Subject: Globe bar cart for the new range

Hello,

We sell period-style furniture to homes and small hotels. We want a globe bar cart: an old floor globe on castors that opens to serve drinks. Shut, it should pass for an antique from the front. We expect to sell 1,500 a year.

Inside it should hold four bottles, up to 80 mm across and 330 mm tall, and twelve tumblers up to 70 mm across, 10 kg in all. Whoever pours should reach every one of them without walking round the cart. Four more such bottles, 6 kg together, stand in the open below. Drinks get spilt, so the inside must wipe clean, and whatever holds the bottles should come off without tools for a proper wash.

One hand should open it, with no more than 30 N, and it must then stay open by itself. Guests lean on the open edge, so allow for 150 N there. Open and empty, it must not tip on a slope of 10 degrees.

It has to roll through a clear doorway of 780 mm and stand no taller than 1,100 mm when shut. One person carries it upstairs, so it may weigh 15 kg at most, empty.

It must leave our workshop for €180 or less. We are furniture makers, and our wood lathe takes nothing longer than 300 mm.

Please send us a design that we can build from.

Kind regards

The designer's answer:

**What the cart has to bear**

The bowl carries 10 kg and the shelf 6 kg. The hard cases come from people. A guest leans on the open rim with 150 N, about 240 mm from the axis: 36 N m on whatever holds the bowl. The open lid hangs out behind and pulls the empty cart over. A hand on the open lid also has a long lever on the hinge.

**How large a globe the drinks need**

Four 80 mm bottles need a round well of 80 × 2.41 = 193 mm. I make it 220, which takes stout spirits bottles too. The tumblers stand round it in two curved slots, 84 mm wide. From the axis outwards that is 110 for the well, 28 of board, 84 of slot and 25 of rim: 247 mm. That sets a sphere of 500.

The ring round it has a bore of 520 and an outside of 700, which leaves 90 mm for the leg joints and a hand. A sphere of 560 with the same ring width would need 760 and scrape through the doorway.

**A bowl that turns, under a lid that belongs to the stand**

To reach everything from one side, the contents must turn. Hinging the lid to the bowl is simplest, but then the lid swings round with the bottles. I hinge the lid to the ring instead. An upper meridian carries it on a spindle, so lid and bowl each turn freely, as an old globe does.

The bowl sits by its weight on a lower spindle. It lifts 51 mm off its journal, then shifts a little forward past the open lid and comes up out of the ring, without tools. Its bearing lies under an unbroken bottle floor, away from spills.

Each shell stops 7 mm short of the equator. A rack in the bowl and a hoop in the lid cover the cut edges and leave 5.8 mm between them.

**Holding the lid up without a strut**

The lid with its meridian weighs about 1.8 kg, centred 0.273 m in front of the pin: 4.8 N m when shut. A brake that held it at every angle would need that much again, and a straight lift at the finial would take 9.6 / 0.273 = 35 N. That breaks the 30 N limit. A gas strut would show, and costs money.

So the lid goes past centre. Its balance point is at 67 degrees, and a rubber buffer stops it on the ring at 98. A light brake steadies it: five disc springs press the bracket's cheeks on an acetal bush with about 330 N, for roughly 1.3 N m. In series, the springs lose little force as the bush wears.

**The spindle that a guest leans on**

On a 10 mm spindle, 36 N m gives 367 MPa, which is the yield of free-cutting steel bar (about 370). At 11.9 mm, the thickness just under the collar, it gives 36,000 / 165 = 218 MPa. The spindle is glued through the lower meridian and 53 mm into a beech post on the shelf. The bowl's bush is 52 mm long, so 0.05 mm of play lets the rim sag only about 0.25 mm.

**A stand that the open lid cannot pull over**

Opening moves 1.8 kg back by 430 mm, which shifts the cart's centre of mass by about 54 mm. Three legs at a 325 mm radius, as far out as the ring covers them, put the tipping line 163 mm out. Even with a leg under the hinge, that leaves about 13 degrees, and 80 N pressed on the ring between two legs tips the cart. Four legs on a 424 mm square would bear only about 126 N on the ring's back edge, where a guest may lean with 150. So they stand on a 460 mm square, which puts the line at 230. Less 18 for the castors' trail and 54 for the lid, 158 mm remain under a centre of mass about 0.5 m up: 17 degrees. The ring's back edge lies 138 mm outside the line and bears 140 × 158 / 138 = 160 N.

The legs are 497 mm long and the lathe takes 300. Each is two beech turnings, 300 and 229 mm long, glued with a 16 mm tenon in a deep groove of the profile, where the joint line hides.

**Wood, shells and metal at 1,500 a year**

- The ring is MDF, which routs to clean edges. In the bowl, varnished MDF would bear a wet cloth but no soaking, so rack, deck, floor and pillars are black PVC. The boards are solid sheet, 10 mm for the deck and 12 for the others. Foamed sheet would save about 2 kg, but it is less stiff, and the weight serves as ballast. The bowl weighs 5.5 kg to lift off. The shelf is 12 mm plywood. The meridians and the lid hoop are plywood as well, because a solid arc would have short grain.
- The shells decide much of the cost. An injection mould for a 500 mm hemisphere is too dear for 3,000 shells a year, and laminating by hand takes too long. I vacuum form PVC: one tool serves both halves. A hemisphere has twice the area of its disc, so 4 mm sheet gives a mean wall of 2. Such a shell has no bosses and is not exact. Bushes and boards are glued in, and the floor and deck have 1.5 mm round them for sealant.
- Feet (6,000 a year) and pole bushes (3,000) are zinc die castings, cored to thin walls with 1 degree of draft.
- The hinge bracket is 2 mm S355, laser cut and bent, with its pin holes reamed in line afterwards. The rest that receives the lid's free end is 1.5 mm sheet with flared lips. Spindles and the brass finial are turned from bar.

**What we buy**

Hooded ball castors rated at 25 kg, with 11 mm grip-ring stems; an 8 mm shoulder screw as hinge pin; disc springs, buffers, nylon washers, M8 hanger bolts and inserts. None needs a tool of ours.

**Putting it together**

The stand is built upside down: inserts and legs into the ring, then the shelf with post, lower meridian and spindle already on it, then feet and castors. Turned over, it gets the rest and the hinge bracket, each screwed through the ring into the meridian's ends. The bowl, complete with floor, deck and rack, drops on its spindle. The lid is hung in its meridian on the bench and set between the cheeks. The pin's nut tightens against a shoulder, which sets the springs without adjustment.

**Check against the brief**

- Four bottles and twelve tumblers: met. The well takes four of 91 mm, the slots six glasses each at 81 mm pitch. Headroom is 380 mm. Even all 10 kg on the floor, 70 mm from the axis, would bend it at the bush by only 100 × 70 / 1,430 = 4.9 MPa, of about 50 for PVC.
- Reach from one side: met; the bowl turns right round.
- Four bottles below: met. One stands in front of each leg, where the bowl curves up and leaves about 13 mm over a 330 mm bottle. Its 15 N, 96 mm from the leg, bend the 72 mm lobe by 15 × 96 / 1,728 = 0.8 MPa, of about 40 for birch plywood.
- Wipes clean, comes off without tools for a proper wash: met. Bowl, boards and pillars are PVC and can be soaked; the bush is then dried and greased again. The sealant will age and has to be cut out and renewed.
- Opening force: met by calculation, 11 N at the free end and 22 N at the finial.
- Stays open: met; weight holds it with about 2.7 N m.
- 150 N on the rim: met at the spindle for a single lean, 218 MPa of about 370. The corner under its collar is sharp, so fatigue has to be worked out, and a radius added if it needs one. Not shown on the ring's back edge: about 160 N tips the cart, by estimated masses and without the damper; to be worked out again with it, and tested. Also to be tested at the rack, at the floor, which steadies the bush, at the glue of the bowl's bush, and at the post's foot: if the post took all the moment, its one screw would see 36 / 0.0245 = 1.5 kN in end grain.
- 10 degree slope: met by estimate, 17 degrees; to be tested.
- Doorway: met, 700 mm of 780. Height: met, 970 mm of 1,100. Mass: not shown yet. As drawn it is 14.3 kg of 15, but densities vary, and damper, cover and brakes come on top; to be added up with them, then weighed.
- Antique from the front: met with the hinge at the back; its pin, springs and nut show from the side.
- €180: not costed, which must be done before release. The single forming tool, bought castors and the lid without a strut serve it; the PVC boards are dearer than MDF.

Weak spots, all still open:

- The lid has no damper. Let go below about 52 degrees, it falls on its buffer, and it can pinch at the hinge. The hinge needs a one-way damper that slows the falling lid, and a cover that keeps fingers out. The damper's torque and its place beside the bracket have to be worked out, and a shape for the cover that clears the meridian's heel as it turns.
- A push of about 35 N at ring height tips the cart when it is open and empty with its castors blocked; at the top of the open lid, 18 N does. MDF boards and legs on a 424 mm square would leave 24 N at ring height. The castors have no brakes, and two need them, but a push that rolls the cart now would then tip it. The 0.7 kg left below the limit would add only about 2 N as ballast, and damper, cover and brakes must come out of it too. What push the braked cart has to stand must be found by trial, and then how it can.
- A 30 N push on the top of the open lid becomes about 475 N at its stop, 41 mm behind the pin. Whether the hinge's two screws hold against that in the meridian's end has to be worked out.
- The inserts' hold in MDF, 14 mm from the ring's edge, is to be tested.
- The open lid needs about 270 mm of space behind the ring; the buyer has to be asked whether that suits.

The damper, the cover, the brakes and whatever keeps the braked cart from tipping are not in the model that follows. They hold up its release, for safety.

design.py (build123d, millimetres) builds the pieces and their assembly, and ends with product, the parts list, where each made piece names the folder of its shop programs. Its other words: bodies: what moves as one, the first standing still; joins: how the copies of a body hold; joints: a tree, each at 0 in the pose drawn; lifts_off: kept on by its weight, or free to be pulled out; stops: copies that meet at the end of a range; rolls: how it runs on the floor; order: each copy with the way it comes from, and how far; show: about six seconds of the product at work; along: threaded on before the wire is fixed; in_place: wound, tied or threaded where it sits; carries: the load of its use; yearly: how many are made in a year; spec: the ratings, loads, sizes and flows of such a product.

FILE: design.py
"""Globe bar on castors: the northern half opens on its meridian, and the southern half is a revolving bowl."""
import math
from itertools import pairwise

from build123d import *


# Stand
LEG_PITCH = 460  # side of the square of legs, as far out as the ring covers them
RING_D, RING_BORE, RING_T = 700, 520, 18
RING_STEP, RING_NOSE, RING_EASE = 2, 12, 4  # edge moulding: step, upper round, lower round
SHELF_T, SHELF_WAIST, SHELF_HOLLOW = 12, 354, 450  # thickness, width across the middle, radius of the sides
LOBE_W, LOBE_OUT, LOBE_R, LOBE_BLEND = 72, 32, 24, 90  # width, reach past the leg, corner, blend into the side
EASE = 1.5  # round on the edges of boards
SHANK_L = 300  # the lathe's length: each leg is two turnings, joined in its deepest quirk
BALUSTER_L = 197
TENON_D, TENON_L, GLUE = 16, 32, 0.1
SHELF_HOLE = 9  # for the M8 hanger bolts
FOOT_L = 66
FOOT_WALL, FOOT_BOSS, FOOT_RIB, FOOT_TAP = 2.2, 16, 1.5, 20  # cored inside, M8 above
FOOT_WEB, CORE_PINS = (15.5, 22.5), (10.6, 6.4)  # floors of the pockets; pins from below and above
DRAFT = 1  # degrees, on the die castings

# Globe
SPHERE_D = 500
SHEET = 4  # the shells are formed from this, so the pole is no thicker
WALL = SHEET / 2  # the mean of a formed wall, which thins toward the rim
RIM, POLE_HOLE = 7, 18  # each half ends RIM short of the equator
HOOP_BORE = 474  # a hoop, rebated like the rack, keeps the lid's rim round and covers its cut edge
MERIDIAN_RO, MERIDIAN_RI, MERIDIAN_T = 292, 257, 18
SEAT = 0.2  # depth of the flats at the poles
TICK_FROM, TICK_R, TICK_W, TICK_DEEP = 5, 260, 0.8, 0.4  # first degree, inner end, width, depth
TICK_L = {10: 16, 5: 9, 1: 5}  # length of every tenth, fifth and single degree

# Inside the bowl, below the equator
RACK_T, RACK_LIP, WELL_D = 12, 4, 220
SLOT_R, SLOT_W, SLOT_ARC = 180, 84, 130  # two slots for six glasses each
DECK_T, FLOOR_T, LAND = 10, 12, 4
PILLAR_D, PILLAR_L, PILLAR_R, PILLAR_SUNK = 12, 65, 124, 5  # three pillars hang the deck level under the rack
BOND, RACK_PLAY = 1.5, 0.6  # room for the forming's error: sealant round the bevelled boards, glue round the rack

# Bearings at the poles. The bowl's lies under its unbroken floor, and the bowl lifts off for cleaning
COLLAR_D = 18
BORE, RUN, END_PLAY, ROOT = 12, 0.05, 0.8, 0.5  # greased on assembly; radius at the collar
BUSH_L, BUSH_PROUD, BUSH_D, FLANGE_D, FLANGE_T = 52, 0.5, 19, 64, 2.5  # proud of the thickest wall
NECK_D, NECK_L = 16, 7  # the bush's neck, in a blind seat under the floor
POST_SOCKET, LID_SEAT = 55, 10  # depth of the hole in the post; diameter of that in the upper meridian
NUT_END, FINIAL_END, RELIEF_D, RELIEF_W, LEAD_IN = 8, 9, 4.6, 1.5, 0.75  # M6 ends of the lid spindle
FINIAL_TAP, FINIAL_DRILL = 9.5, 12.5

# Hinge. The bracket's cheeks rub on the ends of an acetal bush, with about 1.3 N m; no wood is clamped
CHEEK_T, CHEEK_W, CHEEK_H, CHEEK_BEND = 2, 30, 17, 3  # thickness, width, height of the round top's centre over the ring, bend radius
HOUSING_DEEP, HOUSING_R, HOUSING_PLAY = 12, 3, 0.1  # the bracket is let into the ring, which keeps it square
BASE_HOLE = 5.5  # countersunk, so that the screws centre the bracket
PIVOT_R, PIVOT_H, PIVOT_HOLE = 273, 19, 8.03  # reamed in line, for the 8 h8 shoulder of ISO 7379
HUB_D, HUB_L, HUB_TIGHT, HUB_MOUTH, HUB_LEAD = 20, 22, 0.1, 12, 0.5  # the bush, knurled and pressed into the meridian
HUB_BORE = 8.1  # pressing in closes it a little, and it still runs free on the pin
OPEN, HEEL = 98, 17  # degrees, past centre, at which the buffer in the meridian's back lands; round of the heel

# Rest
REST_R, REST_L, REST_W, REST_H, REST_T, TONGUE_W = 271, 32, 19, 12, 1.5, 14
LIP_L, LIP_ANGLE, LIP_R = 6, 40, 2
END_SCREWS, END_HOLE, REST_HOLE = (268, 282), 5, 6  # radii of the screws into the lower meridian, and their holes

# Bought parts
CASTOR_H, BALL_D, HOOD_D, HOOD_TILT, TRAIL, HEAD_D = 49, 34, 42, 25, 18, 27
BALL_W, HOOD_LIP, RIVET_D = 28, 0.8, 8
CASTOR_TURN = (-85, -52, 90, -105)  # the way each ball trails
STEM_D, STEM_L, AXLE_D = 11, 22, 5  # standard 11 x 22 grip-ring stem
THRUST_WASHER, POLE_WASHER, HINGE_WASHER = (13, 20, 2), (6.4, 18, 1.6), (6.4, 12, 1.6)  # bore, outside, thickness
PIN_D, PIN_L, PIN_END, PIN_NECK, PIN_HEAD = 8, 30, 11, (4.6, 2.6), (13, 5.5)  # shoulder screw ISO 7379, 8 x 30, M6
DISC, DISC_FREE, DISCS = (8.2, 16, 0.6), 1.05, 5  # in series, drawn free; the screw's shoulder sets them to 330 N
BUFFER_D, BUFFER_H, BUFFER_CROWN, BUFFER_STEM = 12, 3, 20, (6, 8)  # push-in, in the meridian's free foot and back
INSERT_D, INSERT_CORE, INSERT_L, INSERT_KEY, INSERT_PILOT = 13, 10.8, 13, 5, 11.5  # M8 insert for wood
TOP_BOLT, FOOT_BOLT, BOLT_PILOT = (60, 24), (70, 28), 6  # M8 hanger bolts: length, metric end
END_SCREW, HINGE_SCREW, POST_SCREW = (4, 50), (4, 40), (6, 50)

# Turned outlines, from the bottom up. (z, r, radius): an arc to that point (+ bulging, - hollow, 0 straight); (z, r): a tangent arc
# Flanks that face the chuck are eased to the slope that the turning tool clears
SHANK = [(0, 16.5), (10, 17.5, 6.2), (14.5, 16, 7), (35, 16.5), (39.5, 17.5), (49.5, 18, 6.5), (54, 17, 7), (64, 13.5),
         (85, 12.5), (240, 19.5), (285, 20.5), (SHANK_L, 15)]
BALUSTER = [(0, 15), (15.5, 20.5, 15), (17.5, 20.5, 3), (55.5, 21, -26), (58, 21, 3), (68, 17, 18), (73, 16.5, 5), (88, 13),
            (105, 18), (136, 16.5), (139, 16.5, 4), (148.5, 12.5, -25), (149.5, 14.5, 0), (155, 14.5, 12), (157, 12.5, 0),
            (167, 16.5, -14), (170.5, 16.5, 4), (181, 20.5, 14), (BALUSTER_L, 20.5, 0)]
POST = [(0, 24.5), (19, 18.5, 22), (22.5, 19, 3), (30, 16, -6), (37.5, 16, 5), (44.5, 16.5, -5), (50.5, 18, 5.5), (80, 21.5, 29),
        (101, 13.5), (119, 14), (123, 14.5, 3.2), (142, 19.5, 27), (163, 14, -14.5), (169.5, 20, 0), (186, 15.5, 16), (206, 12.5, 12.2),
        (211, 9, -7)]
FINIAL = [(0, 9), (1, 9, 0), (5.5, 8.5, -3), (7.5, 8.5, 2), (8.5, 5.5, 0), (11.5, 5, -2), (14.5, 5, 2.1), (17.5, 5, 0),
          (17.5, 8.5, 0), (22.5, 8.5, 3.4), (35.5, 3.5, -20), (45, 0, 5.4)]
FOOT = [(0, 13), (19.2, 14, 0), (20, 14.8, -0.8), (20, 16, 0), (25, 18.5, 7), (52.5, 20.5, 300), (53, 21, 0), (FOOT_L, 21.5, 0)]

# Places that follow from the sizes
SHELF_Z = CASTOR_H + FOOT_L
LEG_Z = SHELF_Z + SHELF_T
RING_Z = LEG_Z + SHANK_L + BALUSTER_L
RING_TOP, EQUATOR = RING_Z + RING_T, RING_Z + RING_T / 2
CORNERS = [(x * LEG_PITCH / 2, y * LEG_PITCH / 2) for x, y in ((1, -1), (1, 1), (-1, 1), (-1, -1))]
INSIDE_R = SPHERE_D / 2 - WALL
BEVEL_R = INSIDE_R - BOND
SEAT_IN, SEAT_OUT = MERIDIAN_RI - SEAT, MERIDIAN_RO - SEAT
POST_L = EQUATOR - SEAT_OUT - LEG_Z
POLE = INSIDE_R + SHEET + BUSH_PROUD
FLOOR_DROP = POLE - BUSH_L + NECK_L - FLOOR_T
RIM_SEAT = RIM - GLUE
PILLAR_DROP = RIM_SEAT + RACK_T - RACK_LIP - PILLAR_SUNK
DECK_DROP = PILLAR_DROP + PILLAR_L - PILLAR_SUNK
PILLARS = [tuple(place.position)[:2] for place in PolarLocations(PILLAR_R, 3)]
THRUST_T = THRUST_WASHER[2]
BOWL_JOURNAL, LID_JOURNAL = BUSH_L + THRUST_T - 1, BUSH_L + THRUST_T + END_PLAY
BOWL_COLLAR, LID_COLLAR = SEAT_IN - POLE - THRUST_T, SEAT_IN - POLE - END_PLAY
BOWL_TANG, LID_TANG = SEAT_OUT - SEAT_IN + POST_SOCKET - 2, SEAT_OUT - SEAT_IN - 1
BRACKET_W = HUB_L + 2 * CHEEK_T
DISC_SET = (PIN_L - BRACKET_W) / DISCS
PIVOT_UP = RING_T / 2 + PIVOT_H
FOOT_UP = RING_T / 2 + REST_T + BUFFER_H  # the drill press sinks no flat seat, so the buffer's head lifts the free foot
OPEN_UP = PIVOT_H + PIVOT_R * math.sin(math.radians(OPEN)) - PIVOT_UP * math.cos(math.radians(OPEN))  # the open lid's centre over the ring
STOP_AT = 270 - OPEN - math.degrees(math.acos((OPEN_UP - BUFFER_CROWN) / (MERIDIAN_RO + BUFFER_H - BUFFER_CROWN)))
BUFFERS = [Plane((sum(END_SCREWS) / 2, FOOT_UP), z_dir=(0, 1, 0)), Plane(Rot(0, 0, STOP_AT) * Pos(MERIDIAN_RO, 0) * Rot(0, -90, 0))]
END_PILOT, POST_PILOT = END_SCREW[1] - RING_T + 1, POST_SCREW[1] - SHELF_T + 2
INSERT_DEEP = INSERT_L + 2
BOLT_SUNK = TOP_BOLT[1] - INSERT_L  # the ring bolt is driven to a gauge, and ends with its insert
SLOPE = math.tan(math.radians(DRAFT))
UP, DOWN = (Align.CENTER, Align.CENTER, Align.MIN), (Align.CENTER, Align.CENTER, Align.MAX)


def outline(rows):
    """The edges of a turned outline, with r along x and z along y."""
    edges = []
    with BuildLine(mode=Mode.PRIVATE):
        for a, b in pairwise(rows):
            ends = (a[1], a[0]), (b[1], b[0])
            if len(b) == 2:
                edges.append(TangentArc(*ends, tangent=edges[-1] % 1))
            else:
                edges.append(RadiusArc(*ends, -b[2]) if b[2] else Line(*ends))
    return edges


def turned(rows):
    """The solid of a turned outline, about z."""
    (z0, r0), (z1, r1) = rows[0][:2], rows[-1][:2]
    with BuildPart(mode=Mode.PRIVATE) as body:
        with BuildSketch(Plane.XZ):
            with BuildLine():
                add(outline(rows))
                Polyline(*dict.fromkeys([(r1, z1), (0, z1), (0, z0), (r0, z0)]))
            make_face()
        revolve(axis=Axis.Z)
    return body.part


def straight(*points):
    return [(z, r, 0) for z, r in points]


def drilled(d, depth, at=(0, 0, 0), into=(0, 0, 1)):
    """Cuts a blind hole that ends in the drill's point."""
    hole = turned(straight((0, d / 2), (depth, d / 2), (depth + 0.3 * d, 0)))
    add(Plane(at, z_dir=into).location * hole, mode=Mode.SUBTRACT)


def clearance(screw):
    return screw[0] + 0.5


def pilot(screw):
    return round(0.7 * screw[0], 1)


def flat_edges(body, axis=Axis.Z):
    faces = body.faces().filter_by(axis).sort_by(axis)
    return faces[0].edges() + faces[-1].edges()


def housing(radius=HOUSING_R, stock=0):
    """The outline of the bracket's housing, which runs out into the ring's bore."""
    back = PIVOT_R + CHEEK_W / 2 + HOUSING_R - stock
    with BuildSketch(mode=Mode.PRIVATE) as plan, Locations((-back, 0)):
        RectangleRounded(1.5 * CHEEK_W, BRACKET_W + HOUSING_PLAY - 2 * stock, radius, align=(Align.MIN, Align.CENTER))
    return plan.sketch


def make_horizon_ring():
    outer = RING_D / 2
    edge = [(0, outer - RING_EASE), (RING_EASE, outer, RING_EASE), (RING_T - RING_STEP, outer - RING_NOSE, RING_NOSE),
            (RING_T, outer - RING_NOSE, 0)]
    with BuildPart() as ring:
        add(turned(edge))
        Hole(RING_BORE / 2)
        fillet(ring.faces().sort_by(Axis.Z)[-1].inner_wires()[0].edges(), EASE)
        with Locations(*CORNERS):
            Cylinder(INSERT_PILOT / 2, INSERT_DEEP, align=UP, mode=Mode.SUBTRACT)
        with Locations(*[(side * r, 0, RING_T) for side in (-1, 1) for r in END_SCREWS]):
            Hole(END_HOLE / 2)
        extrude(Pos(0, 0, RING_T) * housing(), -HOUSING_DEEP, mode=Mode.SUBTRACT)
    return ring.part


def shelf_plan():
    reach = LEG_PITCH / math.sqrt(2) + LOBE_OUT
    with BuildSketch(mode=Mode.PRIVATE) as plan:
        Rectangle(LEG_PITCH, LEG_PITCH)
        with PolarLocations(SHELF_WAIST / 2 + SHELF_HOLLOW, 4):
            Circle(SHELF_HOLLOW, mode=Mode.SUBTRACT)
        for turn in (45, -45):
            RectangleRounded(2 * reach, LOBE_W, LOBE_R, rotation=turn)
        fillet(plan.vertices().sort_by_distance((0, 0, 0))[:8], LOBE_BLEND)
    return plan.sketch


def make_shelf():
    with BuildPart() as shelf:
        extrude(shelf_plan(), SHELF_T, dir=(0, 0, 1))
        fillet(flat_edges(shelf), EASE)
        with Locations(*CORNERS):
            Hole(SHELF_HOLE / 2)
        with Locations(-Plane.XY):
            CounterSinkHole(clearance(POST_SCREW) / 2, POST_SCREW[0], counter_sink_angle=90)
    return shelf.part


def bolt_depth(bolt):
    return bolt[0] - bolt[1] + 2


def make_leg_shank():
    with BuildPart() as shank:
        add(turned(SHANK))
        drilled(BOLT_PILOT, bolt_depth(FOOT_BOLT))
        drilled(TENON_D, TENON_L + 1, (0, 0, SHANK_L), (0, 0, -1))
    return shank.part


TENON_R = (TENON_D - GLUE) / 2
TENONED = straight((-TENON_L, TENON_R - 1), (1 - TENON_L, TENON_R), (0, TENON_R), BALUSTER[0]) + BALUSTER[1:]


def make_leg_baluster():
    with BuildPart() as baluster:
        add(turned(TENONED))
        drilled(BOLT_PILOT, bolt_depth(TOP_BOLT) + BOLT_SUNK, (0, 0, BALUSTER_L), (0, 0, -1))
        drilled(8, BOLT_SUNK + 1, (0, 0, BALUSTER_L), (0, 0, -1))
    return baluster.part


NECKED = POST + [(POST_L, POST[-1][1], 0)]


def make_centre_post():
    with BuildPart() as post:
        add(turned(NECKED))
        drilled(pilot(POST_SCREW), POST_PILOT)
        drilled(BORE, POST_SOCKET, (0, 0, POST_L), (0, 0, -1))
    return post.part


def foot_casting():
    """A shell round a central boss, cored from both ends, with four ribs in the upper pocket."""
    boss, (lower, upper), core = FOOT_BOSS / 2, FOOT_WEB, FOOT_L - FOOT_TAP
    deep, rim, skirt = FOOT_L - upper, FOOT[-1][1] - FOOT_WALL, FOOT[0][1] - FOOT_WALL
    with BuildPart(mode=Mode.PRIVATE) as pockets:
        with BuildSketch(Plane.XZ):
            Polygon((boss, FOOT_L), (boss + deep * SLOPE, upper), (FOOT[3][1] - 0.5, upper), (rim, FOOT_L), align=None)
        revolve(axis=Axis.Z)
        for plane in (Plane.XZ, Plane.YZ):
            with BuildSketch(plane), Locations((0, upper)):
                Trapezoid(FOOT_RIB + 2 * deep * SLOPE, deep, 90 - DRAFT, align=(Align.CENTER, Align.MIN))
            extrude(amount=rim + 1, both=True, mode=Mode.SUBTRACT)
        fillet(pockets.edges().filter_by_position(Axis.Z, 0, FOOT_L - 1), 1)
    with BuildPart(mode=Mode.PRIVATE) as foot:
        add(turned(FOOT))
        add(pockets.part, mode=Mode.SUBTRACT)
        with BuildSketch(Plane.XZ) as ring:
            Polygon((boss - 0.5 - lower * SLOPE, 0), (skirt + lower * SLOPE, 0), (skirt, lower), (boss - 0.5, lower), align=None)
            fillet(ring.vertices().group_by(Axis.Y)[-1], 1)
        revolve(axis=Axis.Z, mode=Mode.SUBTRACT)
        pins = straight((0, CORE_PINS[0] / 2), (core, CORE_PINS[0] / 2 - core * SLOPE), (core, CORE_PINS[1] / 2 - FOOT_TAP * SLOPE),
                        (FOOT_L, CORE_PINS[1] / 2))
        add(turned(pins), mode=Mode.SUBTRACT)
    return foot.part


def make_foot():
    with BuildPart() as foot:
        add(foot_casting())
        drilled(STEM_D, STEM_L + 1)
        with Locations((0, 0, FOOT_L)):
            Hole(8 / 2, FOOT_TAP)
    return foot.part


def meridian_plan(foot):
    """A half ring about the globe's centre that ends `foot` above it, with a flat on each edge at the pole."""
    with BuildSketch(mode=Mode.PRIVATE) as plan:
        with BuildLine():
            for r in (MERIDIAN_RO, MERIDIAN_RI):
                arc = RadiusArc((math.sqrt(r**2 - (r - SEAT)**2), r - SEAT), (math.sqrt(r**2 - foot**2), foot), r)
                Line(arc @ 0, (0, r - SEAT))
            Line(*[(math.sqrt(r**2 - foot**2), foot) for r in (MERIDIAN_RI, MERIDIAN_RO)])
            mirror(about=Plane.YZ)
        make_face()
    return plan.sketch


def hinged_plan():
    """The upper meridian, with a rounded heel"""
    with BuildSketch(mode=Mode.PRIVATE) as plan:
        add(meridian_plan(FOOT_UP - BUFFER_H))
        Rectangle(MERIDIAN_RO, FOOT_UP, align=Align.MIN, mode=Mode.SUBTRACT)
        fillet(plan.vertices().group_by(Axis.Y)[0].sort_by(Axis.X)[0], HEEL)
    return plan.sketch


def tick_length(degree):
    return next(length for every, length in TICK_L.items() if degree % every == 0)


def engraved(meridian):
    """Cuts the degree scale into both faces."""
    ticks = []
    for degree in range(TICK_FROM, 181 - TICK_FROM):
        length = tick_length(degree)
        groove = Solid.make_wedge(length, TICK_DEEP, TICK_W, TICK_DEEP, TICK_W / 2, length - TICK_DEEP, TICK_W / 2)
        on_face = Location((TICK_R, -TICK_W / 2, MERIDIAN_T / 2), (-90, 0, 0))
        ticks += [Rot(0, 0, degree) * Rot(face, 0, 0) * on_face * groove for face in (0, 180)]
    return meridian - ticks


def make_upper_meridian():
    with BuildPart() as upper:
        extrude(hinged_plan(), MERIDIAN_T / 2, both=True)
        fillet(flat_edges(upper), EASE)
        with Locations((-PIVOT_R, PIVOT_UP)):
            Hole(HUB_D / 2)
        with Locations(Plane.XZ):
            Hole(LID_SEAT / 2)
        for seat in BUFFERS:
            drilled(BUFFER_STEM[0], BUFFER_STEM[1] + 1, seat.origin, seat.z_dir)
    return engraved(upper.part)


def make_lower_meridian():
    with BuildPart() as lower:
        extrude(meridian_plan(RING_T / 2), MERIDIAN_T / 2, both=True)
        fillet(flat_edges(lower), EASE)
        with Locations(Plane.XZ):
            Hole(BORE / 2)
        for x in (side * r for side in (-1, 1) for r in END_SCREWS):
            drilled(pilot(END_SCREW), END_PILOT, (x, RING_T / 2, 0), (0, 1, 0))
    return engraved(lower.part)


def make_hemisphere():
    with BuildPart() as shell:
        Sphere(SPHERE_D / 2)
        Sphere(INSIDE_R, mode=Mode.SUBTRACT)
        split(bisect_by=Plane.XY.offset(RIM))
        Hole(POLE_HOLE / 2)
    return shell.part


def inside(drop, sphere=INSIDE_R):
    """The radius inside the bowl, so far below the equator."""
    return math.sqrt(sphere**2 - drop**2)


FLANGE_Z = POLE - inside(FLANGE_D / 2)


def bush_casting():
    """From the outer end: a spigot through the shell, a flange that fits its inside, a tube, and a neck for the floor."""
    corner, hub = 0.4, POLE - inside(POLE_HOLE / 2)
    spigot, neck, shoulder = POLE_HOLE / 2 - corner, NECK_D / 2 - GLUE, BUSH_L - NECK_L
    root = POLE - INSIDE_R + FLANGE_T + 2
    tube = BUSH_D / 2 + (shoulder - root) * SLOPE
    rows = [(0, spigot - hub * SLOPE), (hub - corner, spigot, 0), (hub, POLE_HOLE / 2, -corner), (FLANGE_Z, FLANGE_D / 2, INSIDE_R)]
    rows += straight((FLANGE_Z + FLANGE_T, FLANGE_D / 2 - FLANGE_T * SLOPE), (root - 2, tube + 2)) + [(root, tube, -2.2)]
    rows += straight((shoulder, BUSH_D / 2), (shoulder, neck), (BUSH_L, neck - NECK_L * SLOPE))
    mouth = BORE / 2 - 0.3
    with BuildPart(mode=Mode.PRIVATE) as bush:
        add(turned(rows))
        add(turned(straight((0, mouth), (BUSH_L / 2, mouth - BUSH_L / 2 * SLOPE), (BUSH_L, mouth))), mode=Mode.SUBTRACT)
    return bush.part


def make_pole_bush():
    with BuildPart() as bush:
        add(bush_casting())
        with Locations(-Plane.XY):
            CounterSinkHole(BORE / 2, BORE / 2 + ROOT, counter_sink_angle=90)
    return bush.part


def bevelled(drop, thickness):
    """A round board, top at z = 0, whose edge follows the bowl so far below the equator."""
    edge = inside(drop + LAND, BEVEL_R)
    return turned([(-thickness, inside(drop + thickness, BEVEL_R)), (-LAND, edge, BEVEL_R), (0, edge, 0)])


def make_bottle_floor():
    with BuildPart() as floor:
        add(bevelled(FLOOR_DROP, FLOOR_T))
        with Locations((0, 0, -FLOOR_T)):
            Cylinder(NECK_D / 2, NECK_L + 1, align=UP, mode=Mode.SUBTRACT)
    return floor.part


def make_glass_deck():
    with BuildPart() as deck:
        add(bevelled(DECK_DROP, DECK_T))
        Hole(WELL_D / 2)
        fillet(deck.faces().sort_by(Axis.Z)[-1].inner_wires()[0].edges(), EASE)
        with Locations(*PILLARS):
            Hole((PILLAR_D + GLUE) / 2, PILLAR_SUNK)
    return deck.part


def make_deck_pillar():
    with BuildPart() as pillar:
        Cylinder(PILLAR_D / 2, PILLAR_L, align=DOWN)
    return pillar.part


def make_seal(drop, thickness):
    """Sealant between a board and the bowl, struck off level with the board so that no gutter is left"""
    with BuildPart() as seal:
        add(turned([(-thickness, inside(drop + thickness)), (0, inside(drop), INSIDE_R)]))
        add(bevelled(drop, thickness), mode=Mode.SUBTRACT)
    return seal.part

def rack_openings():
    with BuildSketch(mode=Mode.PRIVATE) as openings:
        Circle(WELL_D / 2)
        for middle in (90, 270):
            with BuildLine(mode=Mode.PRIVATE):
                path = CenterArc((0, 0), SLOT_R, middle - SLOT_ARC / 2, SLOT_ARC)
            SlotArc(path, SLOT_W)
    return openings.sketch


RACK_PLUG = round(inside(RIM + RACK_T - RACK_LIP) - RACK_PLAY, 1)


def rebated(openings):
    """A board that plugs a shell's rim, with a lip on the cut edge at z = 0."""
    with BuildPart(mode=Mode.PRIVATE) as board:
        Cylinder(SPHERE_D / 2, RACK_LIP, align=UP)
        Cylinder(RACK_PLUG, RACK_T - RACK_LIP, align=DOWN)
        extrude(openings, RACK_T, both=True, mode=Mode.SUBTRACT)
        fillet(board.edges().group_by(Axis.Z)[-1], EASE)
    return board.part


def make_rack():
    with BuildPart() as rack:
        add(rebated(rack_openings()))
        with Locations(*[(x, y, RACK_LIP - RACK_T) for x, y in PILLARS]):
            Hole((PILLAR_D + GLUE) / 2, PILLAR_SUNK)
    return rack.part


def make_lid_hoop():
    return rebated(Circle(HOOP_BORE / 2))

def threaded_end(z, length, way):
    """Outline of an M6 end that leaves a shoulder at z: relief, thread and chamfer."""
    points = [(0, RELIEF_D / 2), (RELIEF_W, RELIEF_D / 2), (RELIEF_W, 3), (length - LEAD_IN, 3), (length, 3 - LEAD_IN)]
    return [(z + way * along, r) for along, r in points][::way]


def journal(tang, collar, length, lead):
    """Outline of collar and journal, from the tang at z = 0 up."""
    r, top = (BORE - RUN) / 2, collar + length
    return [*straight((0, tang), (0, COLLAR_D / 2), (collar, COLLAR_D / 2), (collar, r + ROOT)), (collar + ROOT, r, -ROOT),
            *straight((top - lead, r), (top, r - lead))]


BOWL_TANG_R, LID_TANG_R = (BORE - GLUE) / 2, (LID_SEAT - GLUE) / 2
BOWL_SPINDLE = straight((-BOWL_TANG, BOWL_TANG_R - 1), (1 - BOWL_TANG, BOWL_TANG_R)) + journal(BOWL_TANG_R, BOWL_COLLAR, BOWL_JOURNAL, 2)
LID_SPINDLE = [*straight(*threaded_end(-LID_TANG, FINIAL_END, -1), (-LID_TANG, LID_TANG_R)), *journal(LID_TANG_R, LID_COLLAR, LID_JOURNAL, 0.3),
               *straight(*threaded_end(LID_COLLAR + LID_JOURNAL, NUT_END, 1))]


def make_bowl_spindle():
    return turned(BOWL_SPINDLE)


def make_lid_spindle():
    return turned(LID_SPINDLE)


def make_hinge_bush():
    """Its mouths are sunk, so that only the outer rings of its ends rub"""
    with BuildPart() as bush:
        Cylinder((HUB_D + HUB_TIGHT) / 2, HUB_L)
        chamfer(flat_edges(bush), HUB_LEAD)
        with Locations(Plane.XY.offset(HUB_L / 2), (-Plane.XY).offset(HUB_L / 2)):
            CounterSinkHole(HUB_BORE / 2, HUB_MOUTH / 2, counter_sink_angle=90)
    return bush.part


def make_finial():
    with BuildPart() as finial:
        add(turned(FINIAL))
        drilled(5, FINIAL_DRILL)
        Cylinder(6 / 2, FINIAL_TAP, align=UP, mode=Mode.SUBTRACT)
    return finial.part


def strip(thickness, bend, *points):
    """The section of a bent strip whose middle runs through the points; bend is the inside radius."""
    with BuildSketch(mode=Mode.PRIVATE) as section:
        with BuildLine():
            FilletPolyline(*points, radius=bend + thickness / 2)
        trace(line_width=thickness)
    return section.sketch


def make_hinge_bracket():
    """A round-ended strip bent to a U, about the point of the ring's top under the pin."""
    side, base = (HUB_L + CHEEK_T) / 2, CHEEK_T / 2 - HOUSING_DEEP
    with BuildPart() as bracket:
        with BuildSketch(Plane.YZ):
            add(strip(CHEEK_T, CHEEK_BEND, (-side, CHEEK_H), (-side, base), (side, base), (side, CHEEK_H)))
        extrude(amount=CHEEK_W / 2, both=True)
        with Locations(*[Location((0, y, CHEEK_H), (90, 0, 0)) for y in (-side, side)]):
            Cylinder(CHEEK_W / 2, CHEEK_T, arc_size=180, align=(Align.CENTER, Align.MIN, Align.CENTER))
        with Locations(Location((0, 0, PIVOT_H), (90, 0, 0))):
            Hole(PIVOT_HOLE / 2)
        with Locations(*[(PIVOT_R - r, 0, CHEEK_T - HOUSING_DEEP) for r in END_SCREWS]):
            CounterSinkHole(BASE_HOLE / 2, HINGE_SCREW[0], counter_sink_angle=90)
    return bracket.part


def make_rest():
    """A channel whose flared lips steer the meridian's free foot home."""
    side, floor = (REST_W + REST_T) / 2, REST_T / 2
    lip = Vector(side, REST_H) + Vector(0, LIP_L).rotate(Axis.Z, -LIP_ANGLE)
    with BuildPart() as rest:
        with BuildSketch(Plane.YZ):
            add(strip(REST_T, REST_T, (-lip.X, lip.Y), (-side, REST_H), (-side, floor), (side, floor), (side, REST_H), lip))
        extrude(amount=REST_L / 2, both=True)
        fillet([e for e in rest.edges() if abs(e.length - REST_T) < 1e-3 and e.center().Z > lip.Y - 0.1], LIP_R)
        with Locations((REST_L / 2, 0)):
            Cylinder(TONGUE_W / 2, REST_T, align=UP)
        with Locations(*[(r - REST_R, 0, REST_T) for r in END_SCREWS]):
            CounterSinkHole(REST_HOLE / 2, END_SCREW[0], counter_sink_angle=90)
    return rest.part


def make_castor_stem():
    """Stem with collar and king pin, from the collar's top; its sprung grip ring is drawn squeezed, as part of it"""
    r = STEM_D / 2
    return turned(straight((-9, 4), (-3.5, 4), (-3.5, 8), (0, 8), (0, r - 0.1), (15, r - 0.1), (15.5, r + 0.02), (18, r + 0.02),
                           (18.5, r - 0.1), (STEM_L - 1, r - 0.1), (STEM_L, r - 1)))


AXLE_Z = BALL_D / 2 - CASTOR_H


def make_castor_hood():
    with BuildPart() as hood:
        with Locations((0, 0, -3.5)):
            Cylinder(HEAD_D / 2, 10, align=DOWN)
        fillet(hood.edges().group_by(Axis.Z)[-1], 2)
        with BuildSketch(Plane.XY.offset(-13.5)):
            Circle(HEAD_D / 2)
        with BuildSketch(Plane.XY.offset(AXLE_Z + 4)), Locations((TRAIL / 2, 0)):
            Circle(HEAD_D / 2 - 2)
        loft()
        dome = Vector(TRAIL, 0, AXLE_Z + 2)
        with Locations(dome):
            Sphere(HOOD_D / 2, rotation=(0, 0, 180))
            Sphere(HOOD_D / 2 - 1.2, mode=Mode.SUBTRACT)
        edge = Plane((TRAIL, 0, AXLE_Z - 3)).rotated((0, -HOOD_TILT, 0))
        with Locations(edge), Locations((edge.to_local_coords(dome).X, 0)):
            Torus(HOOD_D / 2 - HOOD_LIP, HOOD_LIP, rotation=(0, 0, 180))
        split(bisect_by=edge)
        split(bisect_by=Plane.XY.offset(AXLE_Z - 5))
        with Locations((0, 0, -3.5)):
            Hole(4.05, 5.7)
        with Locations(Plane.XZ), Locations((TRAIL, AXLE_Z)):
            Cylinder(AXLE_D / 2, HOOD_D)
            with Locations((0, 0, HOOD_D / 2), (0, 0, -HOOD_D / 2)):
                Cylinder(RIVET_D / 2, 2.4)
                Hole(AXLE_D / 2 - 0.7, 3)
    return hood.part


def make_castor_ball():
    with BuildPart() as ball:
        Sphere(BALL_D / 2)
        Box(HOOD_D, HOOD_D, BALL_W, mode=Mode.INTERSECT)
        with Locations((0, 0, BALL_W / 2), (0, 0, -BALL_W / 2)):
            Hole(BALL_D / 4, 4)
        Cylinder(AXLE_D / 2 + 2, HOOD_D - 3.6)
        Hole(AXLE_D / 2 + 0.05)
    return ball.part


def make_hanger_bolt(bolt):
    """M8 above z = 0; below, the plain middle and the wood thread are drawn at the thread's diameter"""
    length, out = bolt
    return turned(straight((out - length, 1), (out - length + 5, 4), (out - LEAD_IN, 4), (out, 4 - LEAD_IN)))


def make_insert():
    """Sunk below z = 0, with a key socket at its mouth; the wood thread is drawn at its outer diameter"""
    with BuildPart() as insert:
        add(turned(straight((-INSERT_L, INSERT_CORE / 2), (1 - INSERT_L, INSERT_D / 2), (0, INSERT_D / 2))))
        Hole(8 / 2)
        with BuildSketch():
            RegularPolygon(4.1, 6, major_radius=False)
        extrude(amount=-INSERT_KEY, mode=Mode.SUBTRACT)
    return insert.part


def make_wood_screw(screw):
    d, length = screw
    return turned(straight((-length, 0.15), (1.2 * d - length, d / 2), (-d / 2, d / 2), (0, d)))


def make_hinge_pin():
    """A shoulder screw, from the end of its shoulder."""
    (neck, relief), (head, high) = PIN_NECK, PIN_HEAD
    with BuildPart() as pin:
        add(turned(straight((-PIN_END, 3 - LEAD_IN), (LEAD_IN - PIN_END, 3), (-relief, 3), (-relief, neck / 2), (0, neck / 2), (0, PIN_D / 2),
                            (PIN_L, PIN_D / 2), (PIN_L, head / 2), (PIN_L + high - 0.5, head / 2), (PIN_L + high, head / 2 - 0.5))))
        with BuildSketch(Plane.XY.offset(PIN_L + high)):
            RegularPolygon(4 / 2, 6, major_radius=False)
        extrude(amount=-3.3, mode=Mode.SUBTRACT)
    return pin.part


def make_cap_nut(d, across, height):
    dome = 0.475 * across
    with BuildPart() as nut:
        with BuildSketch():
            RegularPolygon(across / 2, 6, major_radius=False)
        extrude(amount=0.4 * height)
        add(turned([(0, dome), (height - dome, dome, 0), (height, 0)]))
        Cylinder(d / 2, 0.6 * height, align=UP, mode=Mode.SUBTRACT)
    return nut.part


def make_lock_nut(d, across, hexagon, height):
    with BuildPart() as nut:
        with BuildSketch():
            RegularPolygon(across / 2, 6, major_radius=False)
        extrude(amount=hexagon)
        add(turned(straight((hexagon, 0.47 * across), (height, 0.4 * across))))
        Hole(d / 2)
    return nut.part


def make_disc_spring():
    bore, d, thickness = DISC
    with BuildPart() as disc:
        with BuildSketch(Plane.XZ) as section:
            Polygon((d / 2, 0), (d / 2, thickness), (bore / 2, DISC_FREE), (bore / 2, DISC_FREE - thickness), align=None)
            fillet(section.vertices(), 0.12 * thickness)
        revolve(axis=Axis.Z)
    return disc.part


def make_washer(bore, d, thickness):
    with BuildPart() as washer:
        Cylinder(d / 2, thickness, align=UP)
        Hole(bore / 2)
    return washer.part


def make_buffer():
    """A crowned head under z = 0, and a stem whose ribs are drawn squeezed"""
    r, stem, length = BUFFER_D / 2, BUFFER_STEM[0] / 2 + 0.05, BUFFER_STEM[1]
    crown = BUFFER_CROWN - math.sqrt(BUFFER_CROWN**2 - r**2)
    return turned([(-BUFFER_H, 0), (crown - BUFFER_H, r, BUFFER_CROWN), *straight((0, r), (0, stem), (length - 1, stem), (length, stem - 1))])


PIVOT = (-PIVOT_R, 0, RING_TOP + PIVOT_H)
LEGS = [Pos(x, y) for x, y in CORNERS]
CASTORS = [Location((x, y, CASTOR_H), (0, 0, turn)) for (x, y), turn in zip(CORNERS, CASTOR_TURN)]
BALLS = [castor * Location((TRAIL, 0, AXLE_Z), (90, 0, 0)) for castor in CASTORS]

if __name__ == "__main__":
    over = Rot(180, 0, 0)
    north, south = Pos(0, 0, EQUATOR), Pos(0, 0, EQUATOR) * over
    upper = north * Rot(90, 0, 0)
    near, far = (Location(PIVOT, (turn, 0, 0)) * Pos(0, 0, BRACKET_W / 2) for turn in (90, -90))
    stack = [far * Pos(0, 0, (n + 0.5) * DISC_SET) * Rot(180 * n, 0, 0) * Pos(0, 0, -DISC_FREE / 2) for n in range(DISCS)]
    lid_end = north * Pos(0, 0, SEAT_IN - LID_COLLAR - LID_JOURNAL)
    floor, deck = Pos(0, 0, EQUATOR - FLOOR_DROP), Pos(0, 0, EQUATOR - DECK_DROP)
    shank, baluster, foot, shell, bush = make_leg_shank(), make_leg_baluster(), make_foot(), make_hemisphere(), make_pole_bush()
    stem, hood, ball = make_castor_stem(), make_castor_hood(), make_castor_ball()
    insert, top_bolt, foot_bolt = make_insert(), make_hanger_bolt(TOP_BOLT), make_hanger_bolt(FOOT_BOLT)
    end_screw, hinge_screw = make_wood_screw(END_SCREW), make_wood_screw(HINGE_SCREW)
    disc, buffer, thrust, pillar = make_disc_spring(), make_buffer(), make_washer(*THRUST_WASHER), make_deck_pillar()
    assembly = Compound(children=[
        Pos(0, 0, RING_Z) * make_horizon_ring(),  # Horizon ring-1
        Pos(0, 0, SHELF_Z) * make_shelf(),  # Shelf-1
        *[leg * Pos(0, 0, LEG_Z) * shank for leg in LEGS],  # Leg shank
        *[leg * Pos(0, 0, LEG_Z + SHANK_L) * baluster for leg in LEGS],  # Leg baluster
        *[leg * Pos(0, 0, RING_Z) * over * insert for leg in LEGS],  # Ring insert
        *[leg * Pos(0, 0, RING_Z - BOLT_SUNK) * top_bolt for leg in LEGS],  # Ring bolt
        *[leg * Pos(0, 0, LEG_Z) * over * foot_bolt for leg in LEGS],  # Foot bolt
        *[leg * Pos(0, 0, CASTOR_H) * foot for leg in LEGS],  # Foot
        *[castor * stem for castor in CASTORS],  # Castor stem
        *[castor * hood for castor in CASTORS],  # Castor hood
        *[place * ball for place in BALLS],  # Castor ball
        Pos(0, 0, LEG_Z) * make_centre_post(),  # Centre post-1
        Pos(0, 0, SHELF_Z) * over * make_wood_screw(POST_SCREW),  # Post screw-1
        south * Rot(90, 0, 0) * make_lower_meridian(),  # Lower meridian-1
        upper * make_upper_meridian(),  # Upper meridian-1
        Pos(REST_R, 0, RING_TOP) * make_rest(),  # Rest-1
        *[Pos(r, 0, RING_TOP + REST_T) * end_screw for r in END_SCREWS],  # Meridian screw
        Pos(-PIVOT_R, 0, RING_TOP) * make_hinge_bracket(),  # Hinge bracket-1
        *[Pos(-r, 0, RING_TOP - HOUSING_DEEP + CHEEK_T) * hinge_screw for r in END_SCREWS],  # Hinge screw
        Location(PIVOT, (90, 0, 0)) * make_hinge_bush(),  # Hinge bush-1
        near * over * make_hinge_pin(),  # Hinge pin-1
        *[place * disc for place in stack],  # Disc spring
        near * make_washer(*HINGE_WASHER),  # Hinge washer-1
        near * Pos(0, 0, HINGE_WASHER[2]) * make_lock_nut(6, 10, 5.2, 7),  # Hinge nut-1
        *[upper * seat.location * buffer for seat in BUFFERS],  # Buffer
        south * Pos(0, 0, SEAT_IN) * over * make_bowl_spindle(),  # Bowl spindle-1
        north * Pos(0, 0, SEAT_IN) * over * make_lid_spindle(),  # Lid spindle-1
        north * Pos(0, 0, SEAT_OUT) * make_finial(),  # Finial-1
        *[half * shell for half in (south, north)],  # Hemisphere
        *[half * Pos(0, 0, POLE) * over * bush for half in (south, north)],  # Pole bush
        *[place * thrust for place in (south * Pos(0, 0, POLE), lid_end)],  # Thrust washer
        lid_end * over * make_washer(*POLE_WASHER),  # Pole washer-1
        lid_end * over * Pos(0, 0, POLE_WASHER[2]) * make_cap_nut(6, 10, 12),  # Pole nut-1
        north * Pos(0, 0, RIM_SEAT) * over * make_lid_hoop(),  # Lid hoop-1
        floor * make_bottle_floor(),  # Bottle floor-1
        floor * make_seal(FLOOR_DROP, FLOOR_T),  # Floor seal-1
        deck * make_glass_deck(),  # Glass deck-1
        deck * make_seal(DECK_DROP, DECK_T),  # Deck seal-1
        *[Pos(x, y, EQUATOR - PILLAR_DROP) * pillar for x, y in PILLARS],  # Deck pillar
        Pos(0, 0, EQUATOR - RIM_SEAT) * make_rack(),  # Rack-1
    ])


def made(folder, material, finish, **more):
    return {"folder": folder, "material": material, "finish": finish, **more}


def thread(d, pitch, start, end, male=True):
    return {"male": male, "d": d, "pitch": pitch, "from": [0, 0, start], "to": [0, 0, end]}


def catalogued(name, material, finish, grams, **more):
    return {"bought": name, "material": material, "finish": finish, "grams": grams, **more}


def hanger_bolt(bolt, grams):
    return catalogued(f"hanger bolt M8 x {bolt[0]}, metric end {bolt[1]}, threads drawn plain", "zinc steel", "zinc steel", grams,
                      threads=[thread(8, 1.25, 0, bolt[1]), thread(8, -3.6, 0, bolt[1] - bolt[0])])


def castor_part(material, finish, grams):
    return catalogued("hooded ball castor 34, grip-ring stem 11 x 22, 25 kg", material, finish, grams)


def put(copies, way, travel):
    return {"put": copies if isinstance(copies, list) else [copies], "from": way, "travel": travel}


def each(name, count=4):
    return [f"{name}-{n}" for n in range(1, count + 1)]


def sealant(grams):
    return catalogued("polyurethane adhesive sealant, from the cartridge", "polyurethane rubber", "black rubber", grams)


FOUR = range(1, 5)
ABOVE, BELOW, FRONT, BACK = [0, 0, 1], [0, 0, -1], [0, -1, 0], [0, 1, 0]
STEEL, LOADED = "free-cutting steel 11SMnPb30", "structural steel S355"
PLY = "plywood"  # birch throughout
OLD_BRASS = "#6f6248 metal"  # brass or brass plate, darkened and lacquered
PARCHMENT = "#d9a659 paint"
HONEY, AMBER, DARK = "#a65a20 beech", "#8a4520 beech", "#64301f mahogany"  # stains under the varnish, whatever the wood
product = {
    "name": "Globe bar on castors",
    "yearly": 1500,
    "pieces": {
        "Horizon ring": made("horizon_ring", "MDF", DARK),
        "Shelf": made("shelf", PLY, AMBER),
        "Leg shank": made("leg_shank", "beech", HONEY),
        "Leg baluster": made("leg_baluster", "beech", HONEY),
        "Centre post": made("centre_post", "beech", DARK),
        "Foot": made("foot", "zinc", OLD_BRASS, threads=[thread(8, 1.25, FOOT_L, FOOT_L - FOOT_TAP, False)]),
        "Lower meridian": made("lower_meridian", PLY, PARCHMENT),
        "Upper meridian": made("upper_meridian", PLY, PARCHMENT),
        "Hemisphere": made("hemisphere", "PVC", PARCHMENT),
        "Pole bush": made("pole_bush", "zinc", "zinc"),
        "Bottle floor": made("bottle_floor", "PVC", "black plastic"),
        "Glass deck": made("glass_deck", "PVC", "black plastic"),
        "Rack": made("rack", "PVC", "black plastic"),
        "Deck pillar": made("deck_pillar", "PVC", "black plastic"),
        "Lid hoop": made("lid_hoop", PLY, PARCHMENT),
        "Floor seal": sealant(45),
        "Deck seal": sealant(33),
        "Bowl spindle": made("bowl_spindle", STEEL, "blackened steel"),
        "Lid spindle": made("lid_spindle", STEEL, "blackened steel",
                            threads=[thread(6, 1, LID_SPINDLE[-3][0], LID_SPINDLE[-1][0]), thread(6, 1, LID_SPINDLE[2][0], LID_SPINDLE[0][0])]),
        "Finial": made("finial", "brass C360", OLD_BRASS, threads=[thread(6, 1, 0, FINIAL_TAP, False)]),
        "Hinge bracket": made("hinge_bracket", LOADED, OLD_BRASS),
        "Rest": made("rest", "steel DC01", OLD_BRASS),
        "Hinge bush": made("hinge_bush", "acetal (POM)", "black plastic"),
        "Hinge pin": catalogued(f"shoulder screw {PIN_D} x {PIN_L}, M6, ISO 7379, 12.9", "alloy steel 12.9", "blackened steel", 19,
                                threads=[thread(6, 1, -PIN_NECK[1], -PIN_END)]),
        "Disc spring": catalogued("disc spring DIN 2093 B, 16 x 8.2 x 0.6, 410 N", "spring steel 51CrV4", "blackened steel", 0.7, flexible=True),
        "Hinge washer": {"bought": "ISO7089 M6", "finish": OLD_BRASS},
        "Hinge nut": {"bought": "ISO7040 M6", "finish": OLD_BRASS},
        "Hinge screw": {"bought": "WOOD {}x{}".format(*HINGE_SCREW)},
        "Buffer": catalogued("push-in rubber buffer, head 12 x 3, ribbed stem for a 6 mm hole", "rubber EPDM", "black rubber", 0.6),
        "Pole nut": {"bought": "DIN1587 M6"},
        "Pole washer": catalogued("large or penny washer ISO7093 M6, 18 x 1.6, zinc steel", "mild steel", "zinc steel", 2.8),
        "Thrust washer": catalogued("plastic washer DIN 433 M12, 13 x 20 x 2, nylon", "PA6", "black plastic", 0.4),
        "Ring insert": catalogued("flush screw-in insert for wood M8 x 13, threads drawn plain", "zinc alloy", "zinc", 2.5,
                                  threads=[thread(8, 1.25, -INSERT_L, -INSERT_KEY, False), thread(INSERT_D, -4, 0, -INSERT_L)]),
        "Ring bolt": hanger_bolt(TOP_BOLT, 14.3),
        "Foot bolt": hanger_bolt(FOOT_BOLT, 16.9),
        "Post screw": {"bought": "WOOD {}x{}".format(*POST_SCREW)},
        "Meridian screw": {"bought": "WOOD {}x{}".format(*END_SCREW)},
        "Castor stem": castor_part("mild steel", "blackened steel", 22),
        "Castor hood": castor_part("mild steel", "#9a937c metal", 45),
        "Castor ball": castor_part("PP", "black plastic", 18),
    },
    "bodies": {
        "stand": [],
        "meridian": ["Upper meridian-1", "Hinge bush-1", *each("Buffer", 2), "Lid spindle-1", "Finial-1", "Thrust washer-2", "Pole washer-1",
                     "Pole nut-1"],
        "lid": ["Hemisphere-2", "Pole bush-2", "Lid hoop-1"],
        "bowl": ["Hemisphere-1", "Pole bush-1", "Bottle floor-1", "Floor seal-1", "Glass deck-1", "Deck seal-1", *each("Deck pillar", 3), "Rack-1"],
        **{f"hood {n}": [f"Castor hood-{n}"] for n in FOUR},
        **{f"ball {n}": [f"Castor ball-{n}"] for n in FOUR},
    },

    "joins": [
        *[[f"Leg baluster-{n}", f"Leg shank-{n}", "glue"] for n in FOUR],  # stained and varnished as one leg, after gluing
        *[[f"Castor stem-{n}", f"Foot-{n}", "press"] for n in FOUR],  # a push fit, held by the grip ring's spring
        *[["Bowl spindle-1", wood, "glue"] for wood in ("Centre post-1", "Lower meridian-1")],
        *[[part, "Upper meridian-1", "press"] for part in ("Hinge bush-1", *each("Buffer", 2))],
        ["Lid spindle-1", "Upper meridian-1", "glue"],
        *[[f"Pole bush-{n}", f"Hemisphere-{n}", "glue"] for n in (1, 2)],
        ["Lid hoop-1", "Hemisphere-2", "glue"],
        *[[part, "Hemisphere-1", "glue"] for part in ("Floor seal-1", "Deck seal-1", "Rack-1")],
        *[["Bottle floor-1", part, "glue"] for part in ("Pole bush-1", "Floor seal-1")],
        ["Glass deck-1", "Deck seal-1", "glue"],
        *[[pillar, board, "glue"] for pillar in each("Deck pillar", 3) for board in ("Glass deck-1", "Rack-1")],
        # Thread-locking compound, which a spanner can undo, where a bearing, a hand or a castor works on a thread
        *[[nut, "Lid spindle-1", "glue"] for nut in ("Pole nut-1", "Finial-1")],
        *[[f"Foot-{n}", f"Foot bolt-{n}", "glue"] for n in FOUR],
    ],
    "joints": [
        # Open, the lid leans on its buffer; friction holds it only near its dead centre, and it is lowered by hand
        {"name": "open", "type": "hinge", "on": "stand", "moves": "meridian", "at": list(PIVOT), "axis": FRONT, "range": [0, OPEN]},
        {"name": "turn lid", "type": "hinge", "on": "meridian", "moves": "lid", "at": [0, 0, EQUATOR + POLE - BUSH_L / 2], "axis": ABOVE},
        {"name": "turn bowl", "type": "hinge", "on": "stand", "moves": "bowl", "at": [0, 0, EQUATOR - POLE + BUSH_L / 2], "axis": ABOVE,
         "lifts_off": True},
        *[{"name": f"swivel {n}", "type": "hinge", "on": "stand", "moves": f"hood {n}", "at": [*corner, CASTOR_H - 5], "axis": ABOVE}
          for n, corner in zip(FOUR, CORNERS)],
        *[{"name": f"wheel {n}", "type": "hinge", "on": f"hood {n}", "moves": f"ball {n}", "at": list(ball.position),
           "axis": list(Plane(ball).z_dir)} for n, ball in zip(FOUR, BALLS)],
    ],
    "stops": [{"joint": "open", "at": 0, "between": ["Buffer-1", "Rest-1"]},
              {"joint": "open", "at": OPEN, "between": ["Buffer-2", "Horizon ring-1"]}],
    "rolls": {"along": BACK, "wheels": [[f"wheel {n}", f"Castor ball-{n}"] for n in FOUR]},

    "order": [
        {"put": ["Horizon ring-1"]},  # the stand is built upside down as far as the castors
        put(each("Ring insert"), BELOW, 20),
        *[step for n in FOUR for step in (
            {"group": f"leg {n}", "steps": [{"put": [f"Leg shank-{n}"]}, put(f"Leg baluster-{n}", ABOVE, 40),
                                            put(f"Ring bolt-{n}", ABOVE, 55), put(f"Foot bolt-{n}", BELOW, 50)]},
            put(f"@leg {n}", BELOW, 30))],
        {"group": "base", "steps": [{"put": ["Shelf-1"]}, put("Centre post-1", ABOVE, 30), put("Post screw-1", BELOW, 60),
                                    put("Lower meridian-1", ABOVE, 30), put("Bowl spindle-1", ABOVE, 90)]},
        put("@base", BELOW, 560),
        put(each("Foot"), BELOW, 30),
        *[put([f"Castor stem-{n}", f"Castor hood-{n}", f"Castor ball-{n}"], BELOW, 30) for n in FOUR],
        put("Rest-1", ABOVE, 20),
        put(each("Meridian screw", 2), ABOVE, 60),
        put("Hinge bracket-1", ABOVE, 20),
        put(each("Hinge screw", 2), ABOVE, 90),
        put("Thrust washer-1", ABOVE, 80),
        # The boards are bedded in sealant as they go in
        {"group": "rack", "steps": [{"put": ["Glass deck-1"]}, put(each("Deck pillar", 3), ABOVE, 20), put("Rack-1", ABOVE, 20)]},
        {"group": "bowl", "steps": [{"put": ["Hemisphere-1"]}, put("Pole bush-1", ABOVE, 260), put("Bottle floor-1", ABOVE, 220),
                                    {"put": ["Floor seal-1"], "in_place": "poured"}, put("@rack", ABOVE, 90),
                                    {"put": ["Deck seal-1"], "in_place": "poured"}]},
        put("@bowl", ABOVE, 300),
        {"group": "half", "steps": [{"put": ["Hemisphere-2"]}, put("Pole bush-2", BELOW, 260), put("Lid hoop-1", BELOW, 20)]},
        {"group": "top", "steps": [{"put": ["Upper meridian-1"]}, put("Hinge bush-1", FRONT, 25), put("Buffer-1", BELOW, 10),
                                   put("Buffer-2", [math.cos(math.radians(STOP_AT)), 0, math.sin(math.radians(STOP_AT))], 10),
                                   put("Lid spindle-1", BELOW, 50), put("Finial-1", ABOVE, 20), put("@half", BELOW, 260),
                                   put("Thrust washer-2", BELOW, 20), put("Pole washer-1", BELOW, 20), put("Pole nut-1", BELOW, 20)]},
        put("@top", ABOVE, 60),
        {"group": "pin", "steps": [{"put": ["Hinge pin-1"]}, *[put(disc, FRONT, 45) for disc in reversed(each("Disc spring", DISCS))]]},
        put("@pin", BACK, 45),
        put("Hinge washer-1", FRONT, 15),
        put("Hinge nut-1", FRONT, 15),  # tight against the shoulder, which sets the springs
    ],
    "show": [{"move": {f"swivel {n}": -90 - turn for n, turn in zip(FOUR, CASTOR_TURN)}, "seconds": 0.4},
             {"move": {"roll": 200}, "seconds": 0.9}, {"move": {"turn lid": 120}, "seconds": 0.6},
             {"move": {"open": OPEN}, "seconds": 1.4},
             {"move": {"turn bowl": 270}, "seconds": 2}, {"move": {"open": 0}, "seconds": 1.2}],
    "carries": [{"on": ["Bottle floor-1"], "newtons": 70}, {"on": ["Glass deck-1"], "newtons": 30}, {"on": ["Shelf-1"], "newtons": 60}],
    "spec": {"size": [RING_D, RING_D, 970], "grams": 14300,
             "loads": [{"on": "Rack-1", "newtons": 150, "way": BELOW, "at": [0, SPHERE_D / 2 - 10, EQUATOR - RIM_SEAT + RACK_LIP]}]},  # a leaning hand
}
